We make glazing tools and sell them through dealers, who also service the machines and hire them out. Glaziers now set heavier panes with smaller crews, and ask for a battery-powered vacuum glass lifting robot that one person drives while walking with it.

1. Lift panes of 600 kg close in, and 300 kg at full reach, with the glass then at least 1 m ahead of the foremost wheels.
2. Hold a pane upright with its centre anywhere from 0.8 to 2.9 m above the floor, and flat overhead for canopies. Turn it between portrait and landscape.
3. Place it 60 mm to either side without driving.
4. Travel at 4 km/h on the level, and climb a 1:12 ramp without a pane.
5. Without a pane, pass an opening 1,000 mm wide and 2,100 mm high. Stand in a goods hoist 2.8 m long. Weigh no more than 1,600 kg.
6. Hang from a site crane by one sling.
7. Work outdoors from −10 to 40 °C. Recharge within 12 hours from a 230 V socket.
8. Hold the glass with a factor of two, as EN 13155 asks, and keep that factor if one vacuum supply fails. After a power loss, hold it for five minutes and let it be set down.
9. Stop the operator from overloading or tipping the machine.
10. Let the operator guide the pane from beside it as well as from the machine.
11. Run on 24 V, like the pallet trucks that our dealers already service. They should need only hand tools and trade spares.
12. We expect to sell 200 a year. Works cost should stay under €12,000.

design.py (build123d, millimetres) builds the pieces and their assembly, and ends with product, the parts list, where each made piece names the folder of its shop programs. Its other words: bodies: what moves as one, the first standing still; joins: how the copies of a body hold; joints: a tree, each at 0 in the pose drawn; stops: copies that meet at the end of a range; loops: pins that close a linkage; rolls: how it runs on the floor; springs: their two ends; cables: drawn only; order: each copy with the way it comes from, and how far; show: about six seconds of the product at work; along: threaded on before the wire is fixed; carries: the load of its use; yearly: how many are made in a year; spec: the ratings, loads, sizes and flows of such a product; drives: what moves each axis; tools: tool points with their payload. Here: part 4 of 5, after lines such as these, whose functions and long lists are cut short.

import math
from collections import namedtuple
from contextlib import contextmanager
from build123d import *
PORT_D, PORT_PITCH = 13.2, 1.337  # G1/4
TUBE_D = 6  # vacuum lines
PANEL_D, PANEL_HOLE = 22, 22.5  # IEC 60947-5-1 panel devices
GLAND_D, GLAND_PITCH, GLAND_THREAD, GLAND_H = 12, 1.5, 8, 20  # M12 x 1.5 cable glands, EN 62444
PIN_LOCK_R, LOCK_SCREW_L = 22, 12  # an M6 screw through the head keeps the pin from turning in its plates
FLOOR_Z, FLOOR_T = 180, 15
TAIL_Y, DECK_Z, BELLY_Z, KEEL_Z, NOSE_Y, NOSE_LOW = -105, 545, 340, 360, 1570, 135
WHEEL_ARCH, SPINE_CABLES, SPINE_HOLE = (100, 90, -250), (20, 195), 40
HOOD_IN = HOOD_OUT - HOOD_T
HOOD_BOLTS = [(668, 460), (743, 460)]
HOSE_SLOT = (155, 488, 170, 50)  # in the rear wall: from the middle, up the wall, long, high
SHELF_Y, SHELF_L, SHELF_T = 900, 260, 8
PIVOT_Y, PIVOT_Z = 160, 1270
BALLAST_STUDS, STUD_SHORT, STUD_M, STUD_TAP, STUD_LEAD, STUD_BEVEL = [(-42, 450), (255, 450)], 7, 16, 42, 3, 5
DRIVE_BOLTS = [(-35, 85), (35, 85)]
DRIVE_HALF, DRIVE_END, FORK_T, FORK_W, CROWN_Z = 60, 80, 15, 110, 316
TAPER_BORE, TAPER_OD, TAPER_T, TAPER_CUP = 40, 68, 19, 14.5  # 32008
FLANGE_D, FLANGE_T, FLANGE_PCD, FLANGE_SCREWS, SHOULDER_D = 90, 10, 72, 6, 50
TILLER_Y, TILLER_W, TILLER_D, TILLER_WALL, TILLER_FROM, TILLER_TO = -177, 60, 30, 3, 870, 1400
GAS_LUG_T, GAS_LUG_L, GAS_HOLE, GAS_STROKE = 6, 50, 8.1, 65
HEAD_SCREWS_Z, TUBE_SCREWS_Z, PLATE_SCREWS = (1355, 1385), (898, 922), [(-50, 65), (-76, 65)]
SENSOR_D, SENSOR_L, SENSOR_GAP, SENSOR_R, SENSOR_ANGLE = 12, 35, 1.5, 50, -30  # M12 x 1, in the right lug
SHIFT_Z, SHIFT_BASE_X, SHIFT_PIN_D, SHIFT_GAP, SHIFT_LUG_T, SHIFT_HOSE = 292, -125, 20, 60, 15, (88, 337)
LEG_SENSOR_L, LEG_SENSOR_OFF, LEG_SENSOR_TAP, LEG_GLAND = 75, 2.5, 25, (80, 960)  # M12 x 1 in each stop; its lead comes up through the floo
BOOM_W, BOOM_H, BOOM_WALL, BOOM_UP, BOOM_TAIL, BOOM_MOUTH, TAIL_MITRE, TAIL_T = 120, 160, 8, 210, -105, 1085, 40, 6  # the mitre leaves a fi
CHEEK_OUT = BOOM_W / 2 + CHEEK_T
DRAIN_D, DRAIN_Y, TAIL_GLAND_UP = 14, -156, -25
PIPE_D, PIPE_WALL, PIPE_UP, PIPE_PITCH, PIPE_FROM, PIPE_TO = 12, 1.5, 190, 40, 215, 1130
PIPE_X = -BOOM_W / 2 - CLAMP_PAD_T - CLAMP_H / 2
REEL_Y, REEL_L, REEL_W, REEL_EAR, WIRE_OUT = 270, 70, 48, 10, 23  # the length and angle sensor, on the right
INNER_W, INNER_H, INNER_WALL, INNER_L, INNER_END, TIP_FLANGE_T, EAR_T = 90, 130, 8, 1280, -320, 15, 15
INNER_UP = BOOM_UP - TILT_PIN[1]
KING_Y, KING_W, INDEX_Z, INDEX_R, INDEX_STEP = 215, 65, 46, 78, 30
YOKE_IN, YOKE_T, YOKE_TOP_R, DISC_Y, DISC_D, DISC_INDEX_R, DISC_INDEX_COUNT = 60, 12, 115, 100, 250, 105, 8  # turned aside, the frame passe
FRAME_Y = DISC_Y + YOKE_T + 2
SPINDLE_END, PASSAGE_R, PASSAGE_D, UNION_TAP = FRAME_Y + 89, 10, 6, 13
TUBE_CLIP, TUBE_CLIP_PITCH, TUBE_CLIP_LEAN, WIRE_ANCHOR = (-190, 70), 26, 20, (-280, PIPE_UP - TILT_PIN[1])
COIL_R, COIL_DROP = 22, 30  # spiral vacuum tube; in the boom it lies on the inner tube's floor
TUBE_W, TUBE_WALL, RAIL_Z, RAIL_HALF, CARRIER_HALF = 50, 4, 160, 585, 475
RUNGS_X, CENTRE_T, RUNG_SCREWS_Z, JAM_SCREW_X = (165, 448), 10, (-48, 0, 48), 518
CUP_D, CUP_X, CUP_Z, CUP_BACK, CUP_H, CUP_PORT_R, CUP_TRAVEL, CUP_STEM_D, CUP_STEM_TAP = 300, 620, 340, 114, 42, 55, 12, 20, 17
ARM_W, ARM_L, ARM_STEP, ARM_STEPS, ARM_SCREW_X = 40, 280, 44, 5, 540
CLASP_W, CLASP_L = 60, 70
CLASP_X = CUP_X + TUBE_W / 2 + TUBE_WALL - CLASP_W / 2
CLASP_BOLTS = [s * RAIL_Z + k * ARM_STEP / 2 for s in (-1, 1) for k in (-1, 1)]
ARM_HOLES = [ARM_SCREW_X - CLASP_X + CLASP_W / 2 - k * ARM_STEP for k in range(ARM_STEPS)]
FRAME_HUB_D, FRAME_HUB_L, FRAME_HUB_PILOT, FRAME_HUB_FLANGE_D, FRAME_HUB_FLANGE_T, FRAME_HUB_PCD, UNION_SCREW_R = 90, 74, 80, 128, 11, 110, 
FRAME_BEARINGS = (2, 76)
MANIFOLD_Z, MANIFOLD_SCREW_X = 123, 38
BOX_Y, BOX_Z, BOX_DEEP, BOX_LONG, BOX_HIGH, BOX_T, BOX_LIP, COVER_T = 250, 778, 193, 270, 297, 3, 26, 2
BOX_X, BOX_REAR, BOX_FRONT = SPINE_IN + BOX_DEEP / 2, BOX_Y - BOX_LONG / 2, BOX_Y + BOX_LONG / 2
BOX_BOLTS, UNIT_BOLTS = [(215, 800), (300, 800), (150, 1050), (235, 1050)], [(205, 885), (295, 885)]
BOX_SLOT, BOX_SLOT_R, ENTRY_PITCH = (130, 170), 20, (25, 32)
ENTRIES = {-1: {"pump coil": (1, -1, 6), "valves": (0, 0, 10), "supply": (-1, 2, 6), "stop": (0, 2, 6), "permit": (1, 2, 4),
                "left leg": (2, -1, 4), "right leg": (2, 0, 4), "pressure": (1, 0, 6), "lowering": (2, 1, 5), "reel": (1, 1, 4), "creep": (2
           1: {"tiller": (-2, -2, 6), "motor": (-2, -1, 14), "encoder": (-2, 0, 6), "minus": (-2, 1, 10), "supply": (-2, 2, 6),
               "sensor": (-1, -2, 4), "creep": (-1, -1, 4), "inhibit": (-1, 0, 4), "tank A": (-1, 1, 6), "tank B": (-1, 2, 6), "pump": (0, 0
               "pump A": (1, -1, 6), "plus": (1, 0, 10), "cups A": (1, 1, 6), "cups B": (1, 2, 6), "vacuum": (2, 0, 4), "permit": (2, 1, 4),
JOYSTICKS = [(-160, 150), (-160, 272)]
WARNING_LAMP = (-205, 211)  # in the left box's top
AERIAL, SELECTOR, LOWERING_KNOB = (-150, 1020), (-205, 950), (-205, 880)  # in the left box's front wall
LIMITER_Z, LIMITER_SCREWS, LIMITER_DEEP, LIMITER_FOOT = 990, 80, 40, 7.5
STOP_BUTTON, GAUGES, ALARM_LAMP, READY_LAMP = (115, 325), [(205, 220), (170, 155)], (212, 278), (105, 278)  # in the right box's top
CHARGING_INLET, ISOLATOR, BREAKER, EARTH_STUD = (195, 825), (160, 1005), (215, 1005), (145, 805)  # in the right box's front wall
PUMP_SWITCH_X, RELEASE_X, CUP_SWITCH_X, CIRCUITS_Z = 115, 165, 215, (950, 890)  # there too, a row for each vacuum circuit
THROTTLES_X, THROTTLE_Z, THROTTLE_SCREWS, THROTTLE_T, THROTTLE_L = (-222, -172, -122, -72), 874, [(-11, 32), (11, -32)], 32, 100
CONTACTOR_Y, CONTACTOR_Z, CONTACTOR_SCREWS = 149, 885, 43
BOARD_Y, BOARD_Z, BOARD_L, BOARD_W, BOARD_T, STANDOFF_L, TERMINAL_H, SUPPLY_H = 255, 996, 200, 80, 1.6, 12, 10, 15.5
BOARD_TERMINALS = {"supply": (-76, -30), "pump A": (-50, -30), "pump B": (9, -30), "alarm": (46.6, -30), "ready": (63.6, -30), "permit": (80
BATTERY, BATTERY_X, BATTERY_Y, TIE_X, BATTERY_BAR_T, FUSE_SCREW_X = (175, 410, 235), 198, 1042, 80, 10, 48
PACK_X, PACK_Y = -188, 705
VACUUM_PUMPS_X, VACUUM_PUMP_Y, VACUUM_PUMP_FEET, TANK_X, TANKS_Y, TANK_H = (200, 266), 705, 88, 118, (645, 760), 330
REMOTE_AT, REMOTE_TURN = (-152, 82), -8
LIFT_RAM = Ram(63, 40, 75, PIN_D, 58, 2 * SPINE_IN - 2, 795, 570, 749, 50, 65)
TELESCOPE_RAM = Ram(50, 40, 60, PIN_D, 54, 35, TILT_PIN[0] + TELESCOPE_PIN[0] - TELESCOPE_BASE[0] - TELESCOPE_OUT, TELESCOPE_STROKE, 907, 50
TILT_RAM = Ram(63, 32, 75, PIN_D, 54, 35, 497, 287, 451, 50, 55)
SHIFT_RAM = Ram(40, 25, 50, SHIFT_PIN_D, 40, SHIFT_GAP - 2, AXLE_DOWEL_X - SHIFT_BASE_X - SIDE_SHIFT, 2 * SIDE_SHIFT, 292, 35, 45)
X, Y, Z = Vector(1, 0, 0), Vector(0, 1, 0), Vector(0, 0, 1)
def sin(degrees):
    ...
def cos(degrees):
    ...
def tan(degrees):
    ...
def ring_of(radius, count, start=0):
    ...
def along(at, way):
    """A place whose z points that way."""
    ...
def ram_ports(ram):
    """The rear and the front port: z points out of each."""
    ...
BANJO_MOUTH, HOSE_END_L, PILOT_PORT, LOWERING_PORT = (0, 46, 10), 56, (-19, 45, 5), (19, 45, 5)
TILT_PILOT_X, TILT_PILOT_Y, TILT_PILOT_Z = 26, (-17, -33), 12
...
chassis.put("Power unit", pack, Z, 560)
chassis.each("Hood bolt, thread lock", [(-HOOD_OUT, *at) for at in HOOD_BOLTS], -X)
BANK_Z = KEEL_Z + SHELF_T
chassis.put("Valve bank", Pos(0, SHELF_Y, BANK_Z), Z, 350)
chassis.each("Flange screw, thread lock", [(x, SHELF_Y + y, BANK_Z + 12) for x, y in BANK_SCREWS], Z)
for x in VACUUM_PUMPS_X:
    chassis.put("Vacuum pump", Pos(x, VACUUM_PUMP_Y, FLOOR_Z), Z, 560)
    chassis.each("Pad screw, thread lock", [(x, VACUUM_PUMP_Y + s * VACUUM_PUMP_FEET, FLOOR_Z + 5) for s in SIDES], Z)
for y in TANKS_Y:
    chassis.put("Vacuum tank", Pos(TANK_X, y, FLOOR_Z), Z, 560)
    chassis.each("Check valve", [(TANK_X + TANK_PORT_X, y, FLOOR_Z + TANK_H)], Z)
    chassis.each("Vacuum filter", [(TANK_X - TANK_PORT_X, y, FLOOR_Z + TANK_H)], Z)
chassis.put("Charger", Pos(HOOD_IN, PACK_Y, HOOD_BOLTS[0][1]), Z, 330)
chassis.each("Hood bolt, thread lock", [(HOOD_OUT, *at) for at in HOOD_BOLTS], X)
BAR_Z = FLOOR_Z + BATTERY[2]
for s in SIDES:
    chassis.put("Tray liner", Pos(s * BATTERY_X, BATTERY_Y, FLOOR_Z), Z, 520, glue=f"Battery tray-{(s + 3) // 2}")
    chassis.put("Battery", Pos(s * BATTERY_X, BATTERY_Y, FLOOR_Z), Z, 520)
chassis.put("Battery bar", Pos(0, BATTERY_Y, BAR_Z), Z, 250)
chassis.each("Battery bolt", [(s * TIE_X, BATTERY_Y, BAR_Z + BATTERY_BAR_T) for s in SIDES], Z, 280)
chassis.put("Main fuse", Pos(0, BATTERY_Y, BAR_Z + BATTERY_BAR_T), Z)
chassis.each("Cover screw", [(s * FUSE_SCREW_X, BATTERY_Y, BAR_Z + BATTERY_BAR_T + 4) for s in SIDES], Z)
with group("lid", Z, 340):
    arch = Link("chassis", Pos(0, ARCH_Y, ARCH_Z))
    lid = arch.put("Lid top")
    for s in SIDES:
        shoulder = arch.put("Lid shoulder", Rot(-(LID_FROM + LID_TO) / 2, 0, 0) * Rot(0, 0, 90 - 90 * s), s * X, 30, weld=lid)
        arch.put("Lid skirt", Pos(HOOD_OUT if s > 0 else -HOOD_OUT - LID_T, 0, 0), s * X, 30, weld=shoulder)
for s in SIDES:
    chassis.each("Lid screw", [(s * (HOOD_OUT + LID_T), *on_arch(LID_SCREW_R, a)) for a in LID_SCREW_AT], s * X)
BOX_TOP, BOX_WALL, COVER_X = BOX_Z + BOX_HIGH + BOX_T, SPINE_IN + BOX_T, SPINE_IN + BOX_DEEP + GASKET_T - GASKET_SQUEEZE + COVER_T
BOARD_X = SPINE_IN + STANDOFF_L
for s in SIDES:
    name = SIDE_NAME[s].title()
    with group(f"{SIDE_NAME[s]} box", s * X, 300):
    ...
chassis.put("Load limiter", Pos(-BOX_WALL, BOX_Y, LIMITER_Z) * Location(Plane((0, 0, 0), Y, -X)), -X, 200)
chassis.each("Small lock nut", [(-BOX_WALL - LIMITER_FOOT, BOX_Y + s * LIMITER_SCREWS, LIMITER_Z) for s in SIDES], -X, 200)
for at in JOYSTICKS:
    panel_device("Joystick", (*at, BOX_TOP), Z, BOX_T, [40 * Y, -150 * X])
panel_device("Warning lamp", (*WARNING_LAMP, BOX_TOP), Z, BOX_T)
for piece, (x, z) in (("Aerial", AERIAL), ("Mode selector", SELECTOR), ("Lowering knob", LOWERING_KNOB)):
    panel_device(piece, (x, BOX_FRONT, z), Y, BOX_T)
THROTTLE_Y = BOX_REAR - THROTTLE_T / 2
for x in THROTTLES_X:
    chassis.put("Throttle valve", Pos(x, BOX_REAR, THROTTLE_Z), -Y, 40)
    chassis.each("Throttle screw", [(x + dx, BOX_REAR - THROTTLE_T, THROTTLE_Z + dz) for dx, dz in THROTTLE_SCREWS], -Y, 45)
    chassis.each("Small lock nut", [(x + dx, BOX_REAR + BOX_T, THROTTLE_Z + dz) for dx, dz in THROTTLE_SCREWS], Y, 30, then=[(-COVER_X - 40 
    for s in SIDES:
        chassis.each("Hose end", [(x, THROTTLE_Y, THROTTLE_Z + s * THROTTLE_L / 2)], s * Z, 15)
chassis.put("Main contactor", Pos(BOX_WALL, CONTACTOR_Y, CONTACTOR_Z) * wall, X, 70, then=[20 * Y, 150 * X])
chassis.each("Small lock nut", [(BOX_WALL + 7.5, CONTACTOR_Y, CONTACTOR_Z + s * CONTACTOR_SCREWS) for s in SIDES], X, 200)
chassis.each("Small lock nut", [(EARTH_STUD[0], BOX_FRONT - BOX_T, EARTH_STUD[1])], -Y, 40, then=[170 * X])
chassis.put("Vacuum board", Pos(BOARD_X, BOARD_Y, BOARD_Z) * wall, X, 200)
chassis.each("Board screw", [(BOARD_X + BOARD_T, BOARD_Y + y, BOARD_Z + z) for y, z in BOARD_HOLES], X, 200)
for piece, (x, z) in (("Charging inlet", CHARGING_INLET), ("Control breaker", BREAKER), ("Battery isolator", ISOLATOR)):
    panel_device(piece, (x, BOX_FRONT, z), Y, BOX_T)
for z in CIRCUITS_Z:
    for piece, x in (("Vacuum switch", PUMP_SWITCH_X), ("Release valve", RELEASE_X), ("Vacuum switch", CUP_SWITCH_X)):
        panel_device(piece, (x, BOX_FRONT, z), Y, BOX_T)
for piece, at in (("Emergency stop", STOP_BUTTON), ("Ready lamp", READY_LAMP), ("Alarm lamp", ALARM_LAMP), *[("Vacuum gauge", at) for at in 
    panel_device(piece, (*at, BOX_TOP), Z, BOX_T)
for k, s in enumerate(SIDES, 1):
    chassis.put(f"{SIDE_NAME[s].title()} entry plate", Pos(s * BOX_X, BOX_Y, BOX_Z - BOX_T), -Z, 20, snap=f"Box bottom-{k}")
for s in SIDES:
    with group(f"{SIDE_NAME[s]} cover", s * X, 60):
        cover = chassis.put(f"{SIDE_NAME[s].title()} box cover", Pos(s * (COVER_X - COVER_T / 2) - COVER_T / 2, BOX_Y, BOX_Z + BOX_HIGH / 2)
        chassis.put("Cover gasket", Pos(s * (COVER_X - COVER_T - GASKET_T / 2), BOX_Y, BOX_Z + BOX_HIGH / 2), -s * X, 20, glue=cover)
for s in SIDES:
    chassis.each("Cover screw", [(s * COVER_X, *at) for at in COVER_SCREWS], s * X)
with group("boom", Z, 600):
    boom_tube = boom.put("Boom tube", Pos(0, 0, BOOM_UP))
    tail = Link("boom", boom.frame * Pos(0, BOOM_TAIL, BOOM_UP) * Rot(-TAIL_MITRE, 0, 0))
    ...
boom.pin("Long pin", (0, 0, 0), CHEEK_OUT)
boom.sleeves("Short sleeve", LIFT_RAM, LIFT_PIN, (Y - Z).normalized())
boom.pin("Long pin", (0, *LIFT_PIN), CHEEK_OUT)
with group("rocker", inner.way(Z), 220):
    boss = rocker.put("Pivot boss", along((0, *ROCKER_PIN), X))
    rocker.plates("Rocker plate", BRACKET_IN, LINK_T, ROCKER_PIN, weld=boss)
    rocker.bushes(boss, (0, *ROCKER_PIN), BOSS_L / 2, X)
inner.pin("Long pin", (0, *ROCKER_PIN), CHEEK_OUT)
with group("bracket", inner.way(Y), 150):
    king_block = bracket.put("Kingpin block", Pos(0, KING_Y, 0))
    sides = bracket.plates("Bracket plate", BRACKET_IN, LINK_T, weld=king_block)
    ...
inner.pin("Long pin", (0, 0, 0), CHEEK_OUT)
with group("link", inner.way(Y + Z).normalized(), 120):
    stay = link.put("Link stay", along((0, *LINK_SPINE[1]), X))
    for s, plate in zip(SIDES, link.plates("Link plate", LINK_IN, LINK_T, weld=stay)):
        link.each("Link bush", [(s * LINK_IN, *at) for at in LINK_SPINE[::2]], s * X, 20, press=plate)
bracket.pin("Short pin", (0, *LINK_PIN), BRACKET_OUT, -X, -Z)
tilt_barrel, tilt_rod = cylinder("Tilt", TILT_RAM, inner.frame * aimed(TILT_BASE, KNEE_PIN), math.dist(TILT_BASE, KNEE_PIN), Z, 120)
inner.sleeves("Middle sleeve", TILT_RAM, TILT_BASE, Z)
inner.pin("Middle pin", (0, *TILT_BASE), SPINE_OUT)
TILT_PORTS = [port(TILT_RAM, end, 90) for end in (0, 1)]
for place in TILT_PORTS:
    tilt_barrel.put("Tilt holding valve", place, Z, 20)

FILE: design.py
# Swivel
with group("swivel", inner.way(Y), 220):
    disc = swivel.put("Swivel disc", Pos(0, DISC_Y, 0))
    swivel.put("Upper yoke plate", Pos(0, 0, YOKE_IN), -Y, weld=disc)
    swivel.put("Lower yoke plate", Pos(0, 0, -YOKE_IN - YOKE_T), -Y, weld=disc)
    swivel.put("Spindle", Pos(0, DISC_Y, 0) * Rot(-90, 0, 0), -Y, 120)
    swivel.each("Flange screw, thread lock", [(x, DISC_Y - FLANGE_T, z) for x, z in ring_of(FLANGE_PCD / 2, FLANGE_SCREWS)], -Y)
    SPINDLE_PORTS = [Location(Plane((0, DISC_Y - FLANGE_T, s * PASSAGE_R), X, -Y)) for s in SIDES]
    for place in SPINDLE_PORTS:
        swivel.put("Spindle elbow", place, -Y, 12)
swivel.pin("Long pin", (0, 0, 0), CHEEK_OUT, Z, Y)
PLUNGERS = {"turn plunger": ("Turn plunger", along((-INDEX_R, 0, YOKE_IN + YOKE_T), Z)), "rotation plunger": ("Plunger", along((0, DISC_Y, DISC_INDEX_R), -Y))}

# Cup frame
CUPS = [(x, z) for z in (CUP_Z, -CUP_Z) for x in (-CUP_X, 0, CUP_X)]
ELBOW_TURNS = (50, 80, 100, -25, -60, -100)
cups = []
with group("cup frame", inner.way(Y), 100):
    middle = TUBE_W / 2
    centre = frame.put("Centre plate")
    rungs = [frame.put("Inner rung", Pos(s * RUNGS_X[0], middle, 0) * Rot(0, 0, 90 - 90 * s), s * X, weld=centre) for s in SIDES]
    rails = [frame.put("Frame rail", Pos(0, middle, s * RAIL_Z) * LEVEL, s * Z, weld=[centre, *rungs]) for s in SIDES]
    for s, rail in zip(SIDES, rails):
        frame.put("Frame rung", Pos(s * RUNGS_X[1], middle, 0), Y, weld=rails)
        frame.put("Middle carrier", Pos(0, middle, 0) * (UPSIDE if s < 0 else Location()), s * Z, weld=rail)
    for s in SIDES:
        outward = Rot(0, 0, 90 - 90 * s)
        for z in (-RAIL_Z, RAIL_Z):
            with group(f"{SIDE_NAME[s]} {'upper' if z > 0 else 'lower'} arm", s * X, ARM_L + 10):
                root = Pos(s * (CLASP_X - CLASP_W / 2), middle, z + (ARM_W - TUBE_W) / 2 + TUBE_WALL) * outward * LEVEL
                arm = frame.put("Extension arm", root)
                frame.put("Nut bar", root * Pos(ARM_W / 2 - TUBE_WALL, 0, ARM_HOLES[ARM_STEPS // 2]), -s * X, ARM_L, weld=arm)
                frame.put("Carrier clasp", Pos(s * CLASP_X, middle, z) * outward, s * X, weld=arm)
            frame.each("Flange screw, thread lock", [(s * (ARM_SCREW_X - k * ARM_STEP), middle, z - TUBE_W / 2) for k in (0, 1)], -Z, 25)
            frame.each("Lock screw, thread lock", [(s * JAM_SCREW_X, middle, z + ARM_W - TUBE_W / 2 + TUBE_WALL + LOCK_SCREW_L)], Z, 15)  # its tip bears on the arm
        frame.each("Lock screw, thread lock", [(s * (RUNGS_X[0] + TUBE_W / 2), middle, z) for z in RUNG_SCREWS_Z], s * X, 15)  # for the coiled tubes' ties
        with group(f"{SIDE_NAME[s]} carrier", frame.way(Z), 2 * CARRIER_HALF):
            carrier = frame.put("Outer carrier", Pos(s * CUP_X, middle, 0) * outward)
            for k in SIDES:
                frame.put("Nut bar", Pos(s * (CUP_X + TUBE_W / 2 - TUBE_WALL), middle, k * (RAIL_Z - ARM_STEP / 2)) * outward, k * Z, CARRIER_HALF, weld=carrier)
        frame.each("Flange screw, thread lock", [(s * (CLASP_X + CLASP_W / 2), middle, z) for z in CLASP_BOLTS], s * X, 25)
        for k in SIDES:
            frame.each("Tube plug", [(s * CUP_X, middle, k * CARRIER_HALF)], k * Z, 20, press=carrier)
        frame.each("Tube plug", [(0, middle, s * CARRIER_HALF)], s * Z, 20, press=f"Middle carrier-{(s + 3) // 2}")
    hub_link = Link("cup frame", frame.frame * Rot(-90, 0, 0))
    frame_hub = hub_link.put("Frame hub", way=Z, travel=60)
    hub_link.each("Flange screw, thread lock", [(*at, CENTRE_T + FRAME_HUB_FLANGE_T) for at in ring_of(FRAME_HUB_PCD / 2, FLANGE_SCREWS)], Z)
    taper_bearing(frame, swivel, frame_hub, (0, FRAME_BEARINGS[0] + TAPER_T, 0), -Y)
    taper_bearing(frame, swivel, frame_hub, (0, FRAME_BEARINGS[1] - TAPER_T, 0), Y)
    for s in SIDES:
        hub_link.put("Vacuum manifold", Pos(0, s * MANIFOLD_Z, CENTRE_T), Z)
        hub_link.each("Cover screw", [(k * MANIFOLD_SCREW_X, s * MANIFOLD_Z, CENTRE_T + 3) for k in SIDES], Z)
    for k, ((x, z), turn) in enumerate(zip(CUPS, ELBOW_TURNS), 1):
        seat = Pos(x, 0, z) * Rot(-90, 0, 0)
        cup = Link(f"cup {k}", frame.frame * seat)
        cups.append(cup)
        frame.put("Cup spring", seat * Pos(0, 0, TUBE_W), Y)
        with group(f"cup {k}", cup.way(Z), CUP_BACK + 5):
            unit(None, 0, *[(cup, piece, Pos(0, 0, CUP_BACK)) for piece in ("Suction cup plate", "Suction cup")])
            cup.put("Cup stem", way=-Z, travel=25)  # screwed in with thread lock
            elbow, coupler = unit(-Z, 15, (cup, "Cup elbow", cup_elbow(turn)), (cup, "Cup coupler", cup_elbow(turn) * along(ELBOW_MOUTH, X)))
            JOINS.append([coupler, elbow, "press"])  # its stem is pushed into the elbow's collet
        cup.each("Stem washer", [(0, 0, 0)], -Z, 10)
        cup.each("Stem screw, thread lock", [(0, 0, -2)], -Z)
swivel.each("Spindle nut", [(0, FRAME_Y + FRAME_BEARINGS[1], 0)], Y, 20)
union = Pos(0, 0, SPINDLE_END - FRAME_Y)
spindle_nose = Link("swivel", hub_link.frame * union)
unit(Z, 20, (hub_link, "Rotary union sleeve", union), (spindle_nose, "Rotary union shaft", Location()))
spindle_nose.each("Union screw, thread lock", [(s * PASSAGE_R, 0, UNION_SEAT) for s in SIDES], Z, 50)
hub_link.each("Cover screw", [(UNION_SCREW_R, 0, FRAME_HUB_L + 3)], Z)
for body, (name, seat) in PLUNGERS.items():
    unit(Z, 26, (Link("swivel", swivel.frame * seat), f"{name} body", Location()), (Link(body, swivel.frame * seat), f"{name} pin", Location()))

# Remote control, lying on the deck
remote = Link("remote", Pos(*REMOTE_AT, DECK_Z) * Rot(0, 0, REMOTE_TURN))
unit(Z, 60, (remote, "Remote control", Location()), *[(remote, "Remote stick", REMOTE_FACE * Pos(s * 54, -12, 0)) for s in SIDES],
     (remote, "Remote stop button", REMOTE_FACE * Pos(0, 48, 0)), (remote, "Remote guard", REMOTE_FACE))


# ---------------------------------------------------------------- hoses and cables

CABLES = []  # their plugs, lugs, tees and ties are left off
RUBBER, RED, GREY, AIR = "black rubber", "red plastic", "dark grey plastic", "#e8e8e8 plastic"
HOSE_D, INNER_HOSE_D, POWER_D, LEAD_D, SIGNAL_D = 15, 13, 10, 6, 4
COIL_PITCH, COIL_LEAD = 36, 60


def on(link, *points, place=Location()):
    return [(link.body, (link.frame * place * Pos(*at)).position) for at in points]


def lay(d, finish, *legs, coil=None, flat=frame.way(Y)):
    """Straight from corner to corner, round each as widely as there is room for. coil: the stretch that is coiled, square to flat."""
    corners = [corner for leg in legs for corner in leg]
    runs = [b - a for (_, a), (_, b) in zip(corners, corners[1:])]
    ways = [run.normalized() for run in runs]
    turns = [0, *[tan(a.get_angle(b) / 2) for a, b in zip(ways, ways[1:])], 0]
    radii = [min(run.length / max(a + b, 1e-9), (4 if k == coil else 30) * d) for k, (run, a, b) in enumerate(zip(runs, turns, turns[1:]))]
    cut = [0, *[turn * min(a, b) for turn, a, b in zip(turns[1:], radii, radii[1:])], 0]
    through = []
    for k, way in enumerate(ways):
        (first, a), (second, b) = corners[k : k + 2]
        a, b = a + way * cut[k], b - way * cut[k + 1]
        if k == coil:
            through += [(first, *spot) for spot in coiled(a, b, flat, COIL_R)]
        else:
            through += [(first, a, way), (second, b, way)]
    through = [spot for spot, following in zip(through, through[1:]) if (following[1] - spot[1]).length > 2] + through[-1:]
    CABLES.append({"d": d, "finish": finish, "through": [[body, list(at), list(way)] for body, at, way in through]})


def coiled(start, end, flat, radius):
    """Points and directions of a spiral tube, four to a turn, with a long quarter turn at each end."""
    axis = Plane(start, x_dir=(end - start).cross(flat), z_dir=end - start)
    length = (end - start).length - 2 * COIL_LEAD
    quarters = 4 * round(length / COIL_PITCH - 0.5) + 2
    spots = []
    for k in range(quarters + 1):
        out = axis.y_dir * cos(90 * k) - axis.x_dir * sin(90 * k)
        way = axis.z_dir.cross(out) * radius * math.pi / 2 + axis.z_dir * length / quarters
        spots.append((start + axis.z_dir * (COIL_LEAD + k * length / quarters) + (out - axis.x_dir) * radius, way.normalized()))
    return [(start, axis.z_dir), *spots, (end, axis.z_dir)]


def banjo(link, place, lead):
    """Into a banjo fitting."""
    return on(link, Vector(BANJO_MOUTH) + lead * Y, BANJO_MOUTH, place=place)

def bank(spool, side, rise):
    """Up out of the valve bank."""
    at = Vector(side * BANK_PORT_X, SHELF_Y + BANK_SECTIONS[spool], BANK_Z + BANK_H + BANK_PORT_H)
    return on(chassis, at, at + rise * Z)


def throttle(k, side, lead):
    """Into a throttle valve, from below or above."""
    at = Vector(THROTTLES_X[k], THROTTLE_Y, THROTTLE_Z + side * (THROTTLE_L / 2 + HOSE_END_L))
    return on(chassis, at + side * lead * Z, at)


def pipe_end(side, front, lead):
    at, way = Vector(PIPE_X, PIPE_TO if front else PIPE_FROM, PIPE_UP + side * PIPE_PITCH / 2), Y if front else -Y
    return on(boom, at + way * (UNION_L + lead), at + way * UNION_L)


def front(device, lead, dx=0, dz=0):
    """Into the back of a device in a box's front wall."""
    x, z = device
    return on(chassis, *[(x + dx, BOX_FRONT - PANEL_DEPTH - back, z + dz) for back in (lead, 0)])


def top(device, lead, dx=0):
    """Up into the back of a device in a box's top."""
    x, y = device
    return on(chassis, *[(x + dx, y, BOX_TOP - PANEL_DEPTH - down) for down in (lead, 0)])


def entry(side, name, top, bottom):
    """Down through a box's entry plate, between those heights."""
    i, j, _ = ENTRIES[side][name]
    return on(chassis, *[(side * (BOX_X + i * ENTRY_PITCH[0]), BOX_Y + j * ENTRY_PITCH[1], z) for z in (top, BOX_Z - BOX_T / 2, bottom)])


def slot(x, up=0):
    """Backward through one of the slots in the hood's rear wall."""
    return on(rear_wall, (x, 50, HOSE_SLOT[1] + up), (x, -45, HOSE_SLOT[1] + up))


def inside(*points):
    return on(chassis, *points)


# Oil: power unit to valve bank, whose inlet's proportional regulator passes 0 to 5 l/min and returns the rest to the tank; from its four sections to the cylinders.
# The throttles in the telescope's and the tilt's lines meter in and let the oil return freely, so that no rod side is dammed up.
# While the telescope draws in, the receiver holds the regulator to 1.8 l/min, and while the boom lowers, to 3 l/min, so that neither cylinder runs faster in than out.
# Counterbalance valves hold and lower the load: the lift's on its cylinder, the telescope's in the bank,
#   and one on each port of the tilt's cylinder, whose load reverses when the pane is overhead.
# A pilot check valve in the bank shuts the lift's rod line, so that the boom stays down when the machine hangs from its lifting bar.
# Without power, the lowering knob opens the lift's valve by its cable; the orifice lets the rated load down at 1.4 degrees a second.
lay(INNER_HOSE_D, RUBBER, bank(0, 1, 110), inside((-85, 670, 580), (-90, 680, 462)), on(chassis, PACK_PORTS[0], place=pack))
lay(INNER_HOSE_D, RUBBER, bank(0, -1, 70), inside((-85, 775, 550), (-90, 720, 462)), on(chassis, PACK_PORTS[1], place=pack))
lay(INNER_HOSE_D, RUBBER, bank(1, 1, 150), on(lift_barrel, (-12, 290, 22), (-12, 70, 22), place=port(LIFT_RAM, 0)))
lay(INNER_HOSE_D, RUBBER, bank(1, -1, 170), banjo(lift_barrel, port(LIFT_RAM, 1, 180), 270))
PILOT_END = LIFT_RAM.front - LIFT_RAM.gland - port(LIFT_RAM, 0).position.Y  # the rod side's pressure opens the counterbalance valve
lay(TUBE_D, RUBBER, on(lift_barrel, PILOT_PORT, (-19, 90, 5), (-34, 160, 0), (-34, PILOT_END, 10), (-11, PILOT_END, 10), place=port(LIFT_RAM, 0)))
for s, place in zip(SIDES, SHIFT_PORTS):
    lay(INNER_HOSE_D, RUBBER, bank(4, s, 60), inside((s * 45, 1090, 535), (s * SHIFT_HOSE[0], 1160, SHIFT_HOSE[1]), (s * SHIFT_HOSE[0], 1300, SHIFT_HOSE[1])), banjo(shift_barrel, place, 35))
for k, (spool, side) in enumerate(((2, -1), (2, 1), (3, -1), (3, 1))):  # both of the telescope's lines on one section, both of the tilt's on the next
    lay(HOSE_D, RUBBER, bank(spool, side, 110 + 20 * k), inside((-130 + 18 * k, 790, 625 + 15 * k), (-135 + 18 * k, 600, 670)), slot(-215 + 18 * k, -8),
        inside((-262 + 35 * k, 310, 570), (THROTTLES_X[k] - 14, 205, 585)), throttle(k, -1, 90))
lay(HOSE_D, RUBBER, throttle(0, 1, 110)[::-1], inside((-125, 40, 1210), (-112, 0, 1470)), on(boom, (-130, 90, 215)), banjo(telescope_barrel, TELESCOPE_PORTS[0], 115))
lay(HOSE_D, RUBBER, throttle(1, 1, 110)[::-1], inside((-105, 25, 1210), (-95, -10, 1470)), on(boom, (-105, 190, 120), (-44, 290, 75), (-44, 540, 65), (-58, 690, 5)), banjo(telescope_barrel, TELESCOPE_PORTS[1], 90))
for k, s in zip((2, 3), SIDES):
    lay(HOSE_D, RUBBER, throttle(k, 1, 110)[::-1], inside((PIPE_X, -15 - 20 * s, 1290)), pipe_end(s, False, 190 + 20 * s))
LOOP_X = 95  # the loops at the head stay inside the turned frame
for s, place, corners in zip((1, -1), TILT_PORTS, (((-420, -95), (-295, -20), (-315, 215), (-520, 340)), ((-640, -20), (-430, -165), (-215, -60), (-215, 230)))):
    lay(HOSE_D, RUBBER, pipe_end(s, True, 70 + 15 * s)[::-1], on(inner, *[(-LOOP_X, *at) for at in corners]), banjo(tilt_barrel, place, LOOP_X - BANJO_MOUTH[1]))
TILT_SPAN = TILT_PORTS[0].position.Y - TILT_PORTS[1].position.Y  # each side's pressure opens the other's valve
for s, (first, second) in zip(SIDES, (TILT_PILOT_Y, TILT_PILOT_Y[::-1])):
    lay(TUBE_D, RUBBER, on(tilt_barrel, *[(-TILT_PILOT_X - lead, first, TILT_PILOT_Z) for lead in (0, 40)], (TILT_SPAN / 2, (first + second) / 2, TILT_PILOT_Z + 5 * s),
                           *[(TILT_SPAN + TILT_PILOT_X + lead, second, TILT_PILOT_Z) for lead in (40, 0)], place=TILT_PORTS[1]))

# Vacuum: two circuits, each pump - check valve - tank - filter - release valve, then up the boom, through the spindle and the union to three cups.
# The switch ahead of the valve runs the pump from -65 to -75 kPa. The switch and the gauge behind it watch the cups, which hold from -60 kPa.
# Six cups carry 600 kg upright with a factor of two, one circuit's three 300 kg: heavier panes are strapped as well.
# Inside the boom, two spiral tubes wound into each other take up the telescope's stroke; they stay stretched when it is drawn in.
# The lines pass the boom's pivot, the tilt pin and the kingpin close to their axes.
TANK_TOP, COIL_FROM, COIL_TO = FLOOR_Z + TANK_H + INLINE_H, -1350, -400
for k, (s, name) in enumerate(zip(SIDES, "AB")):
    pump, tank = Vector(VACUUM_PUMPS_X[k], VACUUM_PUMP_Y + 45, FLOOR_Z + 109), TANKS_Y[k]
    pump_switch, release, cup_switch = ((x, CIRCUITS_Z[k]) for x in (PUMP_SWITCH_X, RELEASE_X, CUP_SWITCH_X))
    lay(TUBE_D, AIR, inside(pump, pump + 50 * Z, (195, tank + 30, 380), (195, tank + 10, TANK_TOP + 35), (TANK_X + TANK_PORT_X, tank, TANK_TOP + 35), (TANK_X + TANK_PORT_X, tank, TANK_TOP)))
    lay(TUBE_D, AIR, inside((TANK_X - TANK_PORT_X, tank, TANK_TOP), (TANK_X - TANK_PORT_X, tank, 655 + 10 * k)), slot(100 + 5 * s, 12), entry(1, f"tank {name}", CIRCUITS_Z[k] - 5, 700)[::-1], front(pump_switch, 0, 2, -5)[1:])
    lay(TUBE_D, AIR, front(pump_switch, 20, 4, 3)[::-1], front(release, 20, -6))
    lay(TUBE_D, AIR, front(release, 20, 6)[::-1], front(cup_switch, 20, -4, 3))
    lay(TUBE_D, AIR, front(cup_switch, 120, 0, -5)[::-1] if k else front(cup_switch, 0, 0, -5)[1:], top(GAUGES[k], 70 if k else 93))
    x, out, up = s * COIL_R, TAIL_T + GLAND_H + 25 - 5 * s, INNER_UP - COIL_DROP
    lay(TUBE_D, AIR, front(release, 0, 2, -6)[1:], entry(1, f"cups {name}", CIRCUITS_Z[k] - 6, 748 + 4 * s), inside((150 + 5 * s, 392 + 4 * s, 748 + 4 * s), (70 + 5 * s, 420, 748 + 4 * s), (70 + 5 * s, 420, 1135), (106 + 4 * s, 215, 1150), (106 + 4 * s, PIVOT_Y, PIVOT_Z)),
        on(tail, (106 + 4 * s, -out, TAIL_GLAND_UP - 70), (70, -out, TAIL_GLAND_UP), *[(x, y, TAIL_GLAND_UP) for y in (-out, -TAIL_T - GLAND_H, 2, 16)]), on(boom, (x, -60, BOOM_UP - COIL_DROP)),
        on(inner, (x, COIL_FROM, up), (x, COIL_TO, up), (x, INNER_END + TIP_FLANGE_T + GLAND_H, up), (x, -258 - 6 * s, up), (x + 5, -268 - 6 * s, 10 + 5 * s), (95, -275 - 6 * s, 10 + 5 * s)),
        on(clip, (-45, s * TUBE_CLIP_PITCH / 2, TUBE_CLIP_T / 2), (60, s * TUBE_CLIP_PITCH / 2, TUBE_CLIP_T / 2)), on(inner, (94, -40 + 10 * s, 75), (94, 10 * s, -30)),
        on(bracket, (50, 90 + 10 * s, -130)), on(swivel, (0, 0, -135 - 5 * s), (125 + 5 * s, 76, -125)), on(swivel, Vector(SPINDLE_MOUTH) + (103 + 5 * s) * X, SPINDLE_MOUTH, place=SPINDLE_PORTS[k]),
        coil=16, flat=boom.way(s * Z))
    port_z = SPINDLE_END - FRAME_Y + UNION_PORT[1]
    lay(TUBE_D, AIR, on(hub_link, (0, s * UNION_PORT[0], port_z), (0, s * 70, port_z), (s * MANIFOLD_PORT_X, s * MANIFOLD_Z, 90), (s * MANIFOLD_PORT_X, s * MANIFOLD_Z, CENTRE_T + MANIFOLD_H + 10)))
for (x, z), turn, cup in zip(CUPS, ELBOW_TURNS, cups):
    s, out = (-1 if z > 0 else 1) * (1 if x else -1), x / CUP_X
    elbow = on(cup, *[Vector(ELBOW_MOUTH) + (COUPLER_L + lead) * X for lead in (20, 0)], place=cup_elbow(turn))
    if x:
        lay(TUBE_D, AIR, on(hub_link, (out * MANIFOLD_L / 2, s * MANIFOLD_Z, CENTRE_T + 12), (out * 95, s * MANIFOLD_Z, CENTRE_T + 12), (out * 110, s * 75, 82), (out * 150, s * 30, 82), (out * 480 + 15, s * 215, 82)), elbow, coil=3)
    else:
        lay(TUBE_D, AIR, on(hub_link, (-s * MANIFOLD_PORT_X, s * MANIFOLD_Z, CENTRE_T + MANIFOLD_H + 10), (-s * MANIFOLD_PORT_X, s * MANIFOLD_Z, 82), (-s * 102, s * 75, 82), (-s * 102, -s * 195, 82)), elbow, coil=2)

# Supply rails, all 24 V from the two 12 V 120 Ah batteries in series, through the 200 A main fuse and the isolator:
#   power, 200 A, 25 mm2, behind the main contactor: traction controller (150 A peak) and pump motor with its start contactor (100 A);
#   control, 15 A, from the isolator through the control breaker to the traction controller, then behind the key switch to the radio receiver and the load limiter;
#   vacuum, 2.5 mm2, from its own 15 A tap at the battery through the isolator's second pole, never cut by key, stop or main fuse, and returning by the traction controller's minus;
#     on the vacuum board each circuit has its own 7.5 A fuse, and the alarm its own fuse and a 9 V battery;
#   charging, 18 A through the 30 A tap of the fuse holder; 230 V 3 A through the fuse in the inlet, whose earth goes to the charger and to a stud in the box.
# Stop loop: the emergency stop and the receiver's stop relay (the remote's button, or its signal lost) lie in series, by the two stop leads;
#   either drops the main contactor and the valve supply and lets the brake close.
# Mode selector: radio receiver, by its lead. At local it bridges the receiver's stop relay, and joysticks and tiller work without the remote, which is ignored;
#   at remote only the remote works. The emergency stop acts in both.
# Drive motor (3 x 10 mm2), Hall encoder and brake: traction controller, by the drive cables in the spine.
# Tiller head (butterfly, belly button, key): traction controller, by the tiller cable. Tiller sensor: its interlock input, by the sensor lead.
# Charger's contact, open while the mains is plugged in: the traction controller's inhibit input, by the inhibit lead.
# Eight valve solenoids, the flow regulator's solenoid and the pump's start contactor: radio receiver, by the valve cable and the coil lead.
# Joysticks, aerial and warning lamp: radio receiver, a lead each.
# Pressure transducer, boom sensor and both leg sensors: load limiter, a lead each. It tells the receiver over CAN which moves are free; the load can always be drawn in, and then set down.
#   It stops the boom at 110 % of the chart (600 kg up to 0.70 m ahead of the front axle, falling evenly to 300 kg at 1.35 m): with the boom level, at 126 bar drawn in and 100 bar run out.
#   At any angle, it also limits the telescope: to 300 mm out with 600 kg, rising evenly to its full stroke with 300 kg.
#   Unless both legs are out, it keeps the boom under 15 degrees with more than 100 kg. It sounds, and stops lifting and side shift, on a slope of over 2 degrees.
#   By the creep lead it holds the drive to 1 km/h with a load or a raised boom, and off at remote. A dead sensor counts as the worst case.
# Vacuum pumps (2.5 A each), alarm lamp and ready lamp: vacuum board, whose inputs are the four vacuum switches and the release valves' contacts, a lead each.
#   The alarm is held off only while both cup switches report vacuum, or both valves stand at release. Otherwise the permit lead
#   to the receiver is dead, the warning lamp by the joysticks flashes, and the boom only lowers and draws in.
POLE_Z, FUSE_Z, CONTACT_X, UNIT_Z = BAR_Z + POLE_H, BAR_Z + BATTERY_BAR_T + 15, BOX_WALL + 72, UNIT_BOLTS[0][1]
CONTROLLER_X, RECEIVER_X, POLES_Y = BOX_WALL + 55, -BOX_WALL - 45, (BATTERY_Y - POLE_Y, BATTERY_Y + POLE_Y)
LIVE_Z, SWITCHED_Z = CONTACTOR_Z + 18, CONTACTOR_Z - 18


def pole(side, front, lead):
    at = Vector(side * BATTERY_X, POLES_Y[front], POLE_Z)
    return inside(at, at + lead * Z)


def controller(name, bottom):
    """Down out of the traction controller, and out of its box."""
    return entry(1, name, UNIT_Z - 55, bottom)


def from_face(x, z, down):
    """Out of a unit's face at x, level, and then down that way."""
    return inside((x, down[0][1].Y, z)) + down


def receiver(name, z, bottom):
    """Out of the radio receiver, and down out of its box."""
    return from_face(RECEIVER_X, UNIT_Z + z, entry(-1, name, UNIT_Z + z, bottom))


def limiter(name, bottom):
    """Out of the load limiter, and down out of its box."""
    z = LIMITER_Z - 40 + 12 * ENTRIES[-1][name][0]
    return from_face(-BOX_WALL - LIMITER_DEEP, z, entry(-1, name, z, bottom))


def board(terminal, out, along_=0):
    """Out of one of the vacuum board's terminals, as far as x = out."""
    x, y = BOARD_TERMINALS[terminal]
    return inside(*[(at, BOARD_Y + x + along_, BOARD_Z + y) for at in (BOARD_X + BOARD_T + (SUPPLY_H if terminal == "supply" else TERMINAL_H), out)])


def across(y, z):
    """From the right box to the left, ahead of the column."""
    return inside((75, y, z), (-75, y, z))


lay(POWER_D, RED, pole(-1, 1, 35), pole(1, 1, 35)[::-1])
lay(POWER_D, RED, pole(1, 0, 45), inside((130, BATTERY_Y, FUSE_Z + 15), (80, BATTERY_Y, FUSE_Z + 8), (38, BATTERY_Y, FUSE_Z + 8)))
lay(POWER_D, RED, inside((0, BATTERY_Y, FUSE_Z + 15), (0, BATTERY_Y, FUSE_Z + 70), (215, 840, 570), (215, 600, 620)), slot(205, -10), entry(1, "plus", ISOLATOR[1], 660)[::-1], front(ISOLATOR, 0, 5)[1:])
lay(POWER_D, RED, front(ISOLATOR, 150, -5)[::-1], inside((160, CONTACTOR_Y, LIVE_Z), (CONTACT_X, CONTACTOR_Y, LIVE_Z)))
lay(POWER_D, RED, inside((CONTACT_X, CONTACTOR_Y, SWITCHED_Z), (157, CONTACTOR_Y, SWITCHED_Z), (157, 234, SWITCHED_Z), (CONTROLLER_X, 234, SWITCHED_Z)))
lay(POWER_D, RED, from_face(CONTROLLER_X, UNIT_Z - 35, entry(1, "pump", UNIT_Z - 35, 620)), slot(175, -10)[::-1], inside((100, 545, 600), (-120, 545, 580), (-210, 545, 565), (-210, 600, 565)))
lay(POWER_D, RUBBER, pole(-1, 0, 110), inside((-223, 800, 580), (-223, PACK_Y + 62, 580)))
lay(POWER_D, RUBBER, inside((-BATTERY_X + 10, POLES_Y[0], POLE_Z - 7), (-130, POLES_Y[0], POLE_Z), (-110, 965, 470), (60, 965, 465), (185, 850, 600), (190, 600, 640)), slot(190, 6), controller("minus", 680)[::-1])
for k, s in enumerate(SIDES):
    lay(LEAD_D, RED if s > 0 else RUBBER, inside((270 - 15 * s, PACK_Y + 105, 490), (270 - 15 * s, 845, 490)), inside((170, 960, 500), (75, 1010, 490), (20, BATTERY_Y, 490), (20, BATTERY_Y, FUSE_Z + 15)) if s > 0
        else inside((200, 935, 455), (60, 1010, 465), (-130, 1010, 465), (-BATTERY_X, 930, POLE_Z - 7), (-BATTERY_X, POLES_Y[0] + 10, POLE_Z - 7)))
lay(8, GREY, inside((270, PACK_Y - 105, 490), (270, 560, 490), (230, 540, 640)), slot(222, 0)[1:], entry(1, "mains", CHARGING_INLET[1], 705)[::-1], front(CHARGING_INLET, 0)[1:])
lay(SIGNAL_D, "#9ab520 plastic", front(CHARGING_INLET, 16, -7)[::-1], inside((EARTH_STUD[0], BOX_FRONT - PANEL_DEPTH - 16, EARTH_STUD[1] + 7), (EARTH_STUD[0], BOX_FRONT - BOX_T, EARTH_STUD[1] + 7)))
lay(LEAD_D, RED, front(ISOLATOR, 22, 3, -7)[::-1], front(BREAKER, 22, -4))
lay(LEAD_D, RED, front(BREAKER, 47, 7)[::-1], inside((230, 298, 975), (225, 298, UNIT_Z - 22), (CONTROLLER_X, 298, UNIT_Z - 22)))
for name, s, end in (("motor", -1, ((245, 30, 285), (132, 10, 305), (132, 10, 247))), ("encoder", 1, ((260, 10, 295), (135, -15, 310), (135, -15, 247)))):  # a loop for the steering's full lock
    x, y = SPINE_CABLES[0] + 7 * s, SPINE_CABLES[1]
    lay(ENTRIES[1][name][2], RUBBER, controller(name, 690), inside((x, y, 600 - 8 * s), (x, y, 225 + 12 * s), (240 + 8 * s, 200, 205 + 12 * s)), on(steering, *end))
lay(LEAD_D, RUBBER, controller("tiller", 735), inside((50, 85, 735)), on(tiller, (20, 20, 800), (18, TILLER_Y + 8, 800), (18, TILLER_Y + 8, 880), (18, TILLER_Y + 8, TILLER_TO)))
lay(SIGNAL_D, RUBBER, from_face(CONTROLLER_X, UNIT_Z - 40, entry(1, "sensor", UNIT_Z - 40, 620)), inside((150, 50, 610)), on(steering, SENSOR + (SENSOR_L + 45) * X, SENSOR + SENSOR_L * X))
lay(SIGNAL_D, RUBBER, inside((100, 186, UNIT_Z + 55), (100, 186, UNIT_Z + 70), (100, CONTACTOR_Y, UNIT_Z + 70), (100, CONTACTOR_Y, CONTACTOR_Z + 33)))
lay(LEAD_D, RUBBER, inside((100, 284, UNIT_Z + 55), (100, 284, 985)), top(STOP_BUTTON, 28, -4))
lay(LEAD_D, RUBBER, top(STOP_BUTTON, 35, 4)[::-1], entry(1, "stop", 975, 725), across(400, 712), receiver("stop", -15, 715)[::-1])
lay(LEAD_D, RUBBER, controller("supply", 735), across(390, 722), receiver("supply", -35, 730)[::-1])
lay(SIGNAL_D, RUBBER, board("permit", 110), inside((190, 335, 980)), entry(1, "permit", 975, 728), across(410, 702), receiver("permit", 5, 700)[::-1])
for k, at in enumerate(JOYSTICKS):
    lay(LEAD_D, RUBBER, inside(*[(x, 215 + 50 * k, UNIT_Z + 35) for x in (RECEIVER_X, RECEIVER_X - 45)]), top(at, 38))
lay(5, RUBBER, inside(*[(x, 300, UNIT_Z + 35) for x in (RECEIVER_X, RECEIVER_X - 35)]), front(AERIAL, 45))
lay(LEAD_D, RUBBER, inside(*[(x, 298, UNIT_Z + 20) for x in (RECEIVER_X, SELECTOR[0])]), front(SELECTOR, 47))
lay(SIGNAL_D, RUBBER, inside(*[(x, 202, UNIT_Z + 25) for x in (RECEIVER_X, WARNING_LAMP[0])]), top(WARNING_LAMP, 40))
lay(LEAD_D, RUBBER, inside(*[(RECEIVER_X + 20, BOX_Y, z) for z in (UNIT_Z + 45, LIMITER_Z - 35)]))
lay(POWER_D, GREY, receiver("valves", -25, 660), slot(-100, 8)[::-1], inside((-68, 600, 640), (-68, 740, 500), (-80, SHELF_Y + BANK_SECTIONS[1], 500), (-80, SHELF_Y + BANK_SECTIONS[1], BANK_Z + 64)))
lay(LEAD_D, RUBBER, receiver("pump coil", -25, 675), slot(-120, 14)[::-1], inside((-135, 530, 625), (-235, 560, 585), (-235, 600, 585)))
lay(LEAD_D, RUBBER, limiter("pressure", 740), slot(-84, -6)[::-1], inside((-50, 560, 580), (-48, 690, 530)), on(lift_barrel, (13, 130, 22), (13, 75, 22), place=port(LIFT_RAM, 0)))
lay(5, RUBBER, front(LOWERING_KNOB, 0)[1:], entry(-1, "lowering", LOWERING_KNOB[1], 700), slot(-106, -12)[::-1], inside((-62, 570, 568), (-58, 670, 510)), on(lift_barrel, Vector(LOWERING_PORT) + 75 * Y, LOWERING_PORT, place=port(LIFT_RAM, 0)))
lay(SIGNAL_D, RUBBER, limiter("reel", 752), inside((-150, 410, 752), (-70, 410, 752), (-70, 410, 1120), (80, 290, 1135), (92, 205, 1160), (92, PIVOT_Y, PIVOT_Z)), on(reel, *[(-REEL_L / 2 - lead, 0, WIRE_OUT) for lead in (190, 0)]))
lay(1, "stainless steel", on(reel, (REEL_L / 2, 0, WIRE_OUT)), on(inner, (CHEEK_OUT + WIRE_OUT, WIRE_ANCHOR[0] - 4, WIRE_ANCHOR[1])))  # paid out and wound in by the boom sensor's spring reel
lay(SIGNAL_D, RUBBER, limiter("creep", 738), across(380, 735)[::-1], inside((110, 340, 756)), from_face(CONTROLLER_X, UNIT_Z - 45, entry(1, "creep", UNIT_Z - 45, 756))[::-1])

for s in SIDES:
    hood = (slot(-135, -12)[::-1] + inside((-69, 600, 545)) if s < 0 else across(415, 675)[::-1] + slot(118, -12)[::-1] + inside((66, 590, 560), (66, 800, 550), (88, 824, 480)))
    lay(SIGNAL_D, RUBBER, limiter(f"{SIDE_NAME[s]} leg", 665 + 15 * s), hood, inside((s * 78 + 9, 824, 240), *[(s * LEG_GLAND[0], LEG_GLAND[1], z) for z in (230, FLOOR_Z + GLAND_H, FLOOR_Z - FLOOR_T, FLOOR_Z - FLOOR_T - 15)]),
        on(LEG_SENSORS[s], *[(0, -SENSOR_GAP - LEG_SENSOR_L - lead, 0) for lead in (40, 0)]))
lay(SIGNAL_D, RUBBER, inside((250, PACK_Y - 105, 490), (250, 565, 490), (222, 550, 660)), slot(216, 14)[1:], from_face(CONTROLLER_X, UNIT_Z - 50, entry(1, "inhibit", UNIT_Z - 50, 700))[::-1])
lay(SIGNAL_D, RED, inside((-20, BATTERY_Y, FUSE_Z + 15), (-20, BATTERY_Y, FUSE_Z + 95), (165, 840, 625), (160, 600, 665)), slot(160, 12), entry(1, "vacuum", 990, 720)[::-1], front(ISOLATOR, 40, 4, 7))
lay(SIGNAL_D, RED, front(ISOLATOR, 25, -4, 7)[::-1], inside((140, 295, 1008), (140, 200, 985)), board("supply", 135, -4)[::-1])
lay(SIGNAL_D, RUBBER, board("supply", 130, 4), inside((130, 196, UNIT_Z + 35), (CONTROLLER_X, 196, UNIT_Z + 35)))
for k, (name, z) in enumerate(zip("AB", CIRCUITS_Z)):
    down = entry(1, f"pump {name}", 880, 640 + 10 * k)
    lay(LEAD_D, RUBBER, board(f"pump {name}", down[0][1].X), down, slot(135 + 12 * k, 0)[::-1], inside((VACUUM_PUMPS_X[k], 560, 400), (VACUUM_PUMPS_X[k], 590, FLOOR_Z + 34), (VACUUM_PUMPS_X[k], VACUUM_PUMP_Y - 75, FLOOR_Z + 34)))
    for x, dx, dz, along_, out in ((PUMP_SWITCH_X, -3, 5, 10, 115), (RELEASE_X, 0, 7, 0, 135), (CUP_SWITCH_X, 5, 4, -10, 185)):
        lay(SIGNAL_D, RUBBER, board(f"circuit {name}", out, along_), front((x, z), 62, dx, dz))
lay(SIGNAL_D, RUBBER, board("alarm", 200), top(ALARM_LAMP, 30))
lay(SIGNAL_D, RUBBER, board("ready", 90), inside((90, 290, 995)), top(READY_LAMP, 35))

# ---------------------------------------------------------------- bill of materials

S355, S235, DC01, C45, CRMO, ACETAL = "structural steel S355", "mild steel S235", "steel DC01", "steel C45", "alloy steel 42CrMo4", "acetal (POM)"
WHITE, BLACK, ZINC = "white paint", "black paint", "zinc steel"
MADE = [
    (S355, WHITE, ["Floor plate", "Keel", "Ballast stud", "Spine top", "Spine end", "Steering bulkhead", "Steering housing", "Stop bulkhead", "Column", "Column cap", "Pivot boss", "Axle tube",
                   "Shift lug", "Valve shelf", "Battery tray", "Hood side", "Hood rear wall", "Hood front wall", "Upper leg lug", "Lower leg lug", "Leg web", "Leg stop", "Outrigger leg", "Leg boss", "Leg cap", "Castor pad",
                   "Boom tube", "Boom tail", "Clamp pad", "Boom collar", "Boom cheek", "Lift lug", "Lifting ear", "Lifting bar", "Link plate", "Link stay", "Bracket plate", "Kingpin block", "Index plate",
                   "Upper yoke plate", "Lower yoke plate", "Swivel disc", "Centre plate", "Frame rail", "Frame rung", "Inner rung", "Middle carrier", "Outer carrier", "Extension arm", "Carrier clasp", "Nut bar"]),
    (S355, BLACK, ["Fork crown", "Fork leg", "Tiller socket", "Tiller base", "Tiller lug", "Tiller stop bar", "Gas spring lug", "Tiller plate", "Tiller tube"]),
    (S355, "#2b2e35 paint", ["Inner tube", "Tip flange", "Tip cheek", "Tilt ear", "Tilt stay", "Telescope lug", "Rocker plate"]),
    (S355, ZINC, ["Long sleeve", "Middle sleeve", "Short sleeve", "Bearing spacer", "Stem spacer", "Axle end plate", "Pad keeper"]),
    (S235, "#23262b paint", ["Ballast plate"]),
    (S235, WHITE, ["Nose cap"]),
    (S235, ZINC, ["Battery bar", "Oil pipe", "Clamp plate"]),
    (DC01, "#23262b paint", ["Lid top", "Lid shoulder", "Lid skirt", "Left box shell", "Right box shell", "Left box top", "Right box top", "Box bottom", "Left box cover", "Right box cover"]),  # powder coat
    (C45, BLACK, ["Wheel hub", "Axle collar", "Shift arm"]),
    (C45, ZINC, ["Frame hub", "Cup stem"]),
    (CRMO, ZINC, ["Steering stem", "Spindle"]),  # from quenched and tempered bar
    (CRMO, "chrome", ["Long pin", "Middle pin", "Short pin"]),
    ("hardened shaft steel", "chrome", ["Front axle"]),
    (ACETAL, "white plastic", ["Mouth pad", "Tail pad"]),
    ("stainless steel 304", "stainless steel", ["Cup spring"]),
    ("galvanised steel DX51D", ZINC, ["Fork shim", "Mouth shim", "Tail shim"]),
    ("phosphor bronze", "bronze", ["Axle bush"]),
    ("foam", "black rubber", ["Cover gasket"]),
    ("FR4", "green", ["Vacuum board"]),
]
SCREWS = {"Retaining bolt, thread lock": "ISO4017 M12x25", "Stem bolt, thread lock": "ISO4017 M12x45", "Ballast bolt, thread lock": f"ISO4017 M{STUD_M}x45", "Hood bolt, thread lock": "ISO4017 M10x20",
          "Head screw": "ISO4762 M8x80", "Drive screw, thread lock": "ISO4762 M12x30", "Flange screw, thread lock": "ISO4762 M8x20", "Short cap screw, thread lock": "ISO4762 M8x12",
          "Pad screw, thread lock": "ISO4762 M6x20", "Lock screw, thread lock": f"ISO4762 M6x{LOCK_SCREW_L}", "Clamp screw": "ISO7380 M6x40", "Union screw, thread lock": "ISO4762 M5x35",
          "Throttle screw": "ISO4762 M5x45", "Board screw": "ISO4762 M3x8",
          "Stem screw, thread lock": "ISO7380 M8x16", "Lid screw": "ISO7380 M6x10", "Cover screw": "ISO7380 M5x10"}


def thread(male, d, pitch, at, way, length):
    return {"male": male, "d": d, "pitch": pitch, "from": list(Vector(at)), "to": list(Vector(at) + way * length)}


def oil_port(at, way, male=False, length=12):
    return thread(male, PORT_D, PORT_PITCH, at, way, length)


def bought(name, material, finish, grams, *threads):
    return {"bought": name, "material": material, "finish": finish, "grams": grams, **({"threads": list(threads)} if threads else {})}


def ram_parts(name, ram, barrel_grams, rod_grams):
    sold = f"hydraulic cylinder {ram.bore}/{ram.rod} x {ram.stroke:.0f}, bushed eyes {ram.eye_w:.0f} wide, closed {ram.closed:.0f} mm, 180 bar"
    return {f"{name} barrel": bought(sold, "steel", BLACK, barrel_grams, *[oil_port(place.position, -place.z_axis.direction) for place in ram_ports(ram)]),
            f"{name} rod": bought(sold, "steel, hard chromed", "chrome", rod_grams)}


SPIGOT, PANEL_THREAD = oil_port((0, 0, 0), -Z, True, 9), thread(True, PANEL_D, 1.5, (0, 0, 0), -Z, 14)
DRIVE_UNIT = "drive wheel unit 310 x 100, 150 N m at the wheel: brushless motor 24 V 1200 W 2200 rpm with Hall encoder, planetary gearbox 1:32, spring brake 16 N m"
POWER_PACK = "hydraulic power unit 24 V 2000 W, 5 l/min, 12 l tank, with start contactor, strainer, check valve and 180 bar relief valve"
TILLER_HEAD = "pallet truck tiller head 24 V with Hall travel butterfly, belly button, horn, key switch and charge display"
REMOTE = "radio remote control, two proportional joysticks, stop button, 433 MHz"
FRONT_WHEEL, CASTOR = "solid rubber wheel 4.00-8, 400 x 100, on a five-hole steel rim, 1100 kg", "heavy swivel castor with wheel brake, top plate 77 x 67, 75 x 32 polyurethane, 350 kg"
GAS_SPRING, CUP = f"gas spring with forks 8/18, stroke {GAS_STROKE}, length {GAS_L:.0f}, 750 N", "vacuum suction cup 300 mm, nitrile on an aluminium plate, 3950 N at -60 kPa"
TAPER, BALL = "taper roller bearing 32008, 40 x 68 x 19, greased, with a Nilos sealing ring", "ball bearing 6010-2RS, 50 x 80 x 16"
PLUNGER, UNION = "short spring index plunger M20x1.5, hardened pin 12, travel 12, with rest position", "rotary union for vacuum, two passages, face-mounted on two O-rings"
BIG_PLUNGER, ELBOW = "short spring index plunger M24x2, hardened pin 16, travel 12, without rest position", "swivel elbow G1/4 with quick coupler, tube 6"
YELLOW_ZINC = "#b9a35c paint"
BOUGHT = {
    **ram_parts("Lift", LIFT_RAM, 11250, 9400), **ram_parts("Telescope", TELESCOPE_RAM, 8000, 10000), **ram_parts("Tilt", TILT_RAM, 6700, 4100), **ram_parts("Shift", SHIFT_RAM, 2600, 1600),
    "Banjo fitting": bought("banjo hose fitting G1/4, DN6, with bonded seals and a hose-burst valve in its bolt", "steel", YELLOW_ZINC, 110, SPIGOT),
    "Hose end": bought("crimped hose end G1/4, DN6", "steel", YELLOW_ZINC, 90, SPIGOT),
    "Holding valve": bought("counterbalance valve G1/4 with pilot port, pressure transducer 250 bar, 4 to 20 mA, and cable-pulled lowering cartridge with a 0.6 mm orifice", "steel", ZINC, 800, SPIGOT),
    "Tilt holding valve": bought("banjo-mounted counterbalance valve G1/4, pilot ratio 4, relieving at 200 bar, with pilot and tap nipples and hose end DN6", "steel", YELLOW_ZINC, 420, SPIGOT),
    "Throttle valve": bought("in-line throttle check valve G1/4, 350 bar", "steel", "blackened steel", 950, *[oil_port((0, -THROTTLE_T / 2, s * THROTTLE_L / 2), -s * Z) for s in SIDES]),
    "Pipe clamp": bought("pipe clamp DIN 3015-1, group 1A, 12 mm", "PP", "#14452f plastic", 16),
    "Cable gland": bought("cable gland M12x1.5, for 3 to 6.5 mm, IP68", "brass", "chrome", 14, thread(True, GLAND_D, GLAND_PITCH, (0, 0, 0), -Z, GLAND_THREAD)),
    "Tube clip": bought("twin tube clip, 6 mm", "PP", "black plastic", 6),
    "Pipe union": bought("cutting ring union 12L with crimped hose end DN6", "steel", ZINC, 90),
    "Power unit": bought(POWER_PACK, "steel", BLACK, 28000, *[thread(False, 10, 1.5, (-HOOD_IN - PACK_X, y - PACK_Y, z - FLOOR_Z), X, 18) for y, z in HOOD_BOLTS]),
    "Valve bank": bought("hydraulic valve bank: proportional three-way flow regulator 0 to 5 l/min and four 4/3 solenoid spools, open to the tank at rest, 24 V 30 W with flyback diodes, "
                         "the first with a pilot check valve in its rod line, the second with counterbalance valves, the fourth with pilot check valves and a 2.3 l/min flow limiter", "steel", "blackened steel", 13500),
    "Front tyre": bought(FRONT_WHEEL, "rubber", "black rubber", 10500), "Front rim": bought(FRONT_WHEEL, "steel", "#23262b paint", 4500),
    "Drive gearbox": bought(DRIVE_UNIT, "cast iron", BLACK, 15000, *[thread(False, 12, 1.75, (s * DRIVE_HALF, y, z), -s * X, 16) for s in SIDES for y, z in DRIVE_BOLTS]),
    "Drive motor": bought(DRIVE_UNIT, "aluminium", BLACK, 8500), "Drive brake": bought(DRIVE_UNIT, "steel", "chrome", 2400),
    "Drive rim": bought(DRIVE_UNIT, "cast iron", BLACK, 7500), "Drive tyre": bought(DRIVE_UNIT, "rubber", "#4a4d52 rubber", 3800),
    "Castor plate": bought(CASTOR, "steel", ZINC, 240), "Castor fork": bought(CASTOR, "steel", "blackened steel", 330), "Castor wheel": bought(CASTOR, "polyurethane", "#f07c10 plastic", 260),
    "Tiller head": bought(TILLER_HEAD, "PA6-GF30", "black plastic", 2100, *[thread(False, 8, 1.25, (-TILLER_W / 2, 0, z), -X, 16) for z in HEAD_SCREWS_Z]),
    "Tiller head cover": bought(TILLER_HEAD, "ABS", "#4d5866 plastic", 150),
    "Travel butterfly": bought(TILLER_HEAD, "ABS", "#e8a012 plastic", 90), "Belly button": bought(TILLER_HEAD, "ABS", "#b01838 plastic", 70),
    "Tiller sensor": bought("inductive proximity sensor M12x1, flush, 4 mm, PNP make contact, 24 V, IP67", "brass", "chrome", 25, thread(True, SENSOR_D, 1, (0, 0, 0), Z, SENSOR_L)),
    "Leg sensor": bought(f"inductive proximity sensor M12x1, {LEG_SENSOR_L} long, flush, 4 mm, PNP make contact, 24 V, IP67", "brass", "chrome", 45, thread(True, SENSOR_D, 1, (0, 0, 0), Z, LEG_SENSOR_L)),
    "Boom sensor": bought("draw-wire length sensor, 2500 mm, with inclinometer, CAN, 24 V, IP67", "aluminium", "black plastic", 350),
    "Wire anchor": bought("anchor post M6 for a draw wire's eye", "stainless steel", "stainless steel", 16, thread(True, 6, 1, (0, 0, 0), -Z, 10)),
    "Sensor nut": bought("thin lock nut M12x1, hexagon 17, 4 thick", "brass", "chrome", 4, thread(False, SENSOR_D, 1, (0, 0, 0), Z, 4)),
    "Gas spring tube": bought(GAS_SPRING, "steel", BLACK, 110), "Gas spring rod": bought(GAS_SPRING, "steel", "chrome", 60),
    "Steering bellows": bought("rubber bellows 51 x 86 x 83", "rubber", "black rubber", 80),
    "Remote control": bought(REMOTE, "PA6-GF30", "#f0a800 plastic", 1300), "Remote stick": bought(REMOTE, "rubber", "black rubber", 90),
    "Remote stop button": bought(REMOTE, "ABS", "#b01838 plastic", 20), "Remote guard": bought(REMOTE, "stainless steel", "chrome", 180),
    "Joystick": bought("two-axis proportional Hall joystick 22 mm, 24 V, with rubber boot", "PA6", "black rubber", 90, PANEL_THREAD),
    "Emergency stop": bought("emergency stop button 22 mm, 24 V 10 A, two break contacts", "PA6", "red plastic", 60, PANEL_THREAD),
    "Vacuum gauge": bought("vacuum gauge 63 mm, 0 to -100 kPa, bulkhead", "steel", "stainless steel", 140, PANEL_THREAD),
    "Vacuum switch": bought("digital vacuum switch 24 V, PNP output, set point and hysteresis adjustable to -100 kPa", "PA6", "black plastic", 60, PANEL_THREAD),
    "Release valve": bought("3/2 hand valve for vacuum with locking collar and a contact that closes at release, 22 mm", "aluminium", "blue plastic", 90, PANEL_THREAD),
    "Alarm lamp": bought("flashing lamp with sounder 22 mm, 6 to 30 V, 0.5 W", "PC", "red plastic", 30, PANEL_THREAD),
    "Ready lamp": bought("LED indicator lamp 22 mm, green, 24 V 0.5 W", "PC", "green plastic", 20, PANEL_THREAD),
    "Warning lamp": bought("flush flashing LED lamp 22 mm, red, 24 V 0.5 W", "PC", "red plastic", 20, PANEL_THREAD),
    "Mode selector": bought("key selector switch 22 mm, two positions, three changeover contacts, 24 V 10 A", "PA6", "black plastic", 70, PANEL_THREAD),
    "Lowering knob": bought("spring-return pull knob 22 mm with a 5 mm Bowden cable", "PA6", "red plastic", 160, PANEL_THREAD),
    "Battery isolator": bought("two-pole battery isolator switch 24 V 200 A", "PA6", "red plastic", 150, PANEL_THREAD),
    "Control breaker": bought("push-to-reset circuit breaker 24 V 15 A with boot, 22 mm", "PA6", "black plastic", 30, PANEL_THREAD),
    "Aerial": bought("stub antenna 433 MHz, bulkhead", "rubber", "black rubber", 50, PANEL_THREAD),
    "Charging inlet": bought("circular charging inlet 230 V with a 5 A fuse, earth contact, cap and sealed back shell, 22 mm, IP67", "PA6", "blue plastic", 40, PANEL_THREAD),
    "Traction controller": bought("brushless traction controller 24 V 150 A with interlock, inhibit and creep inputs, brake and contactor outputs", "aluminium", "black plastic", 1300),
    "Radio receiver": bought("radio receiver 24 V with nine 5 A valve outputs, a ramped proportional output, a lamp output, a two-channel stop relay, CAN, and joystick, local mode and permit inputs", "PA6-GF30", "#f0a800 plastic", 600),
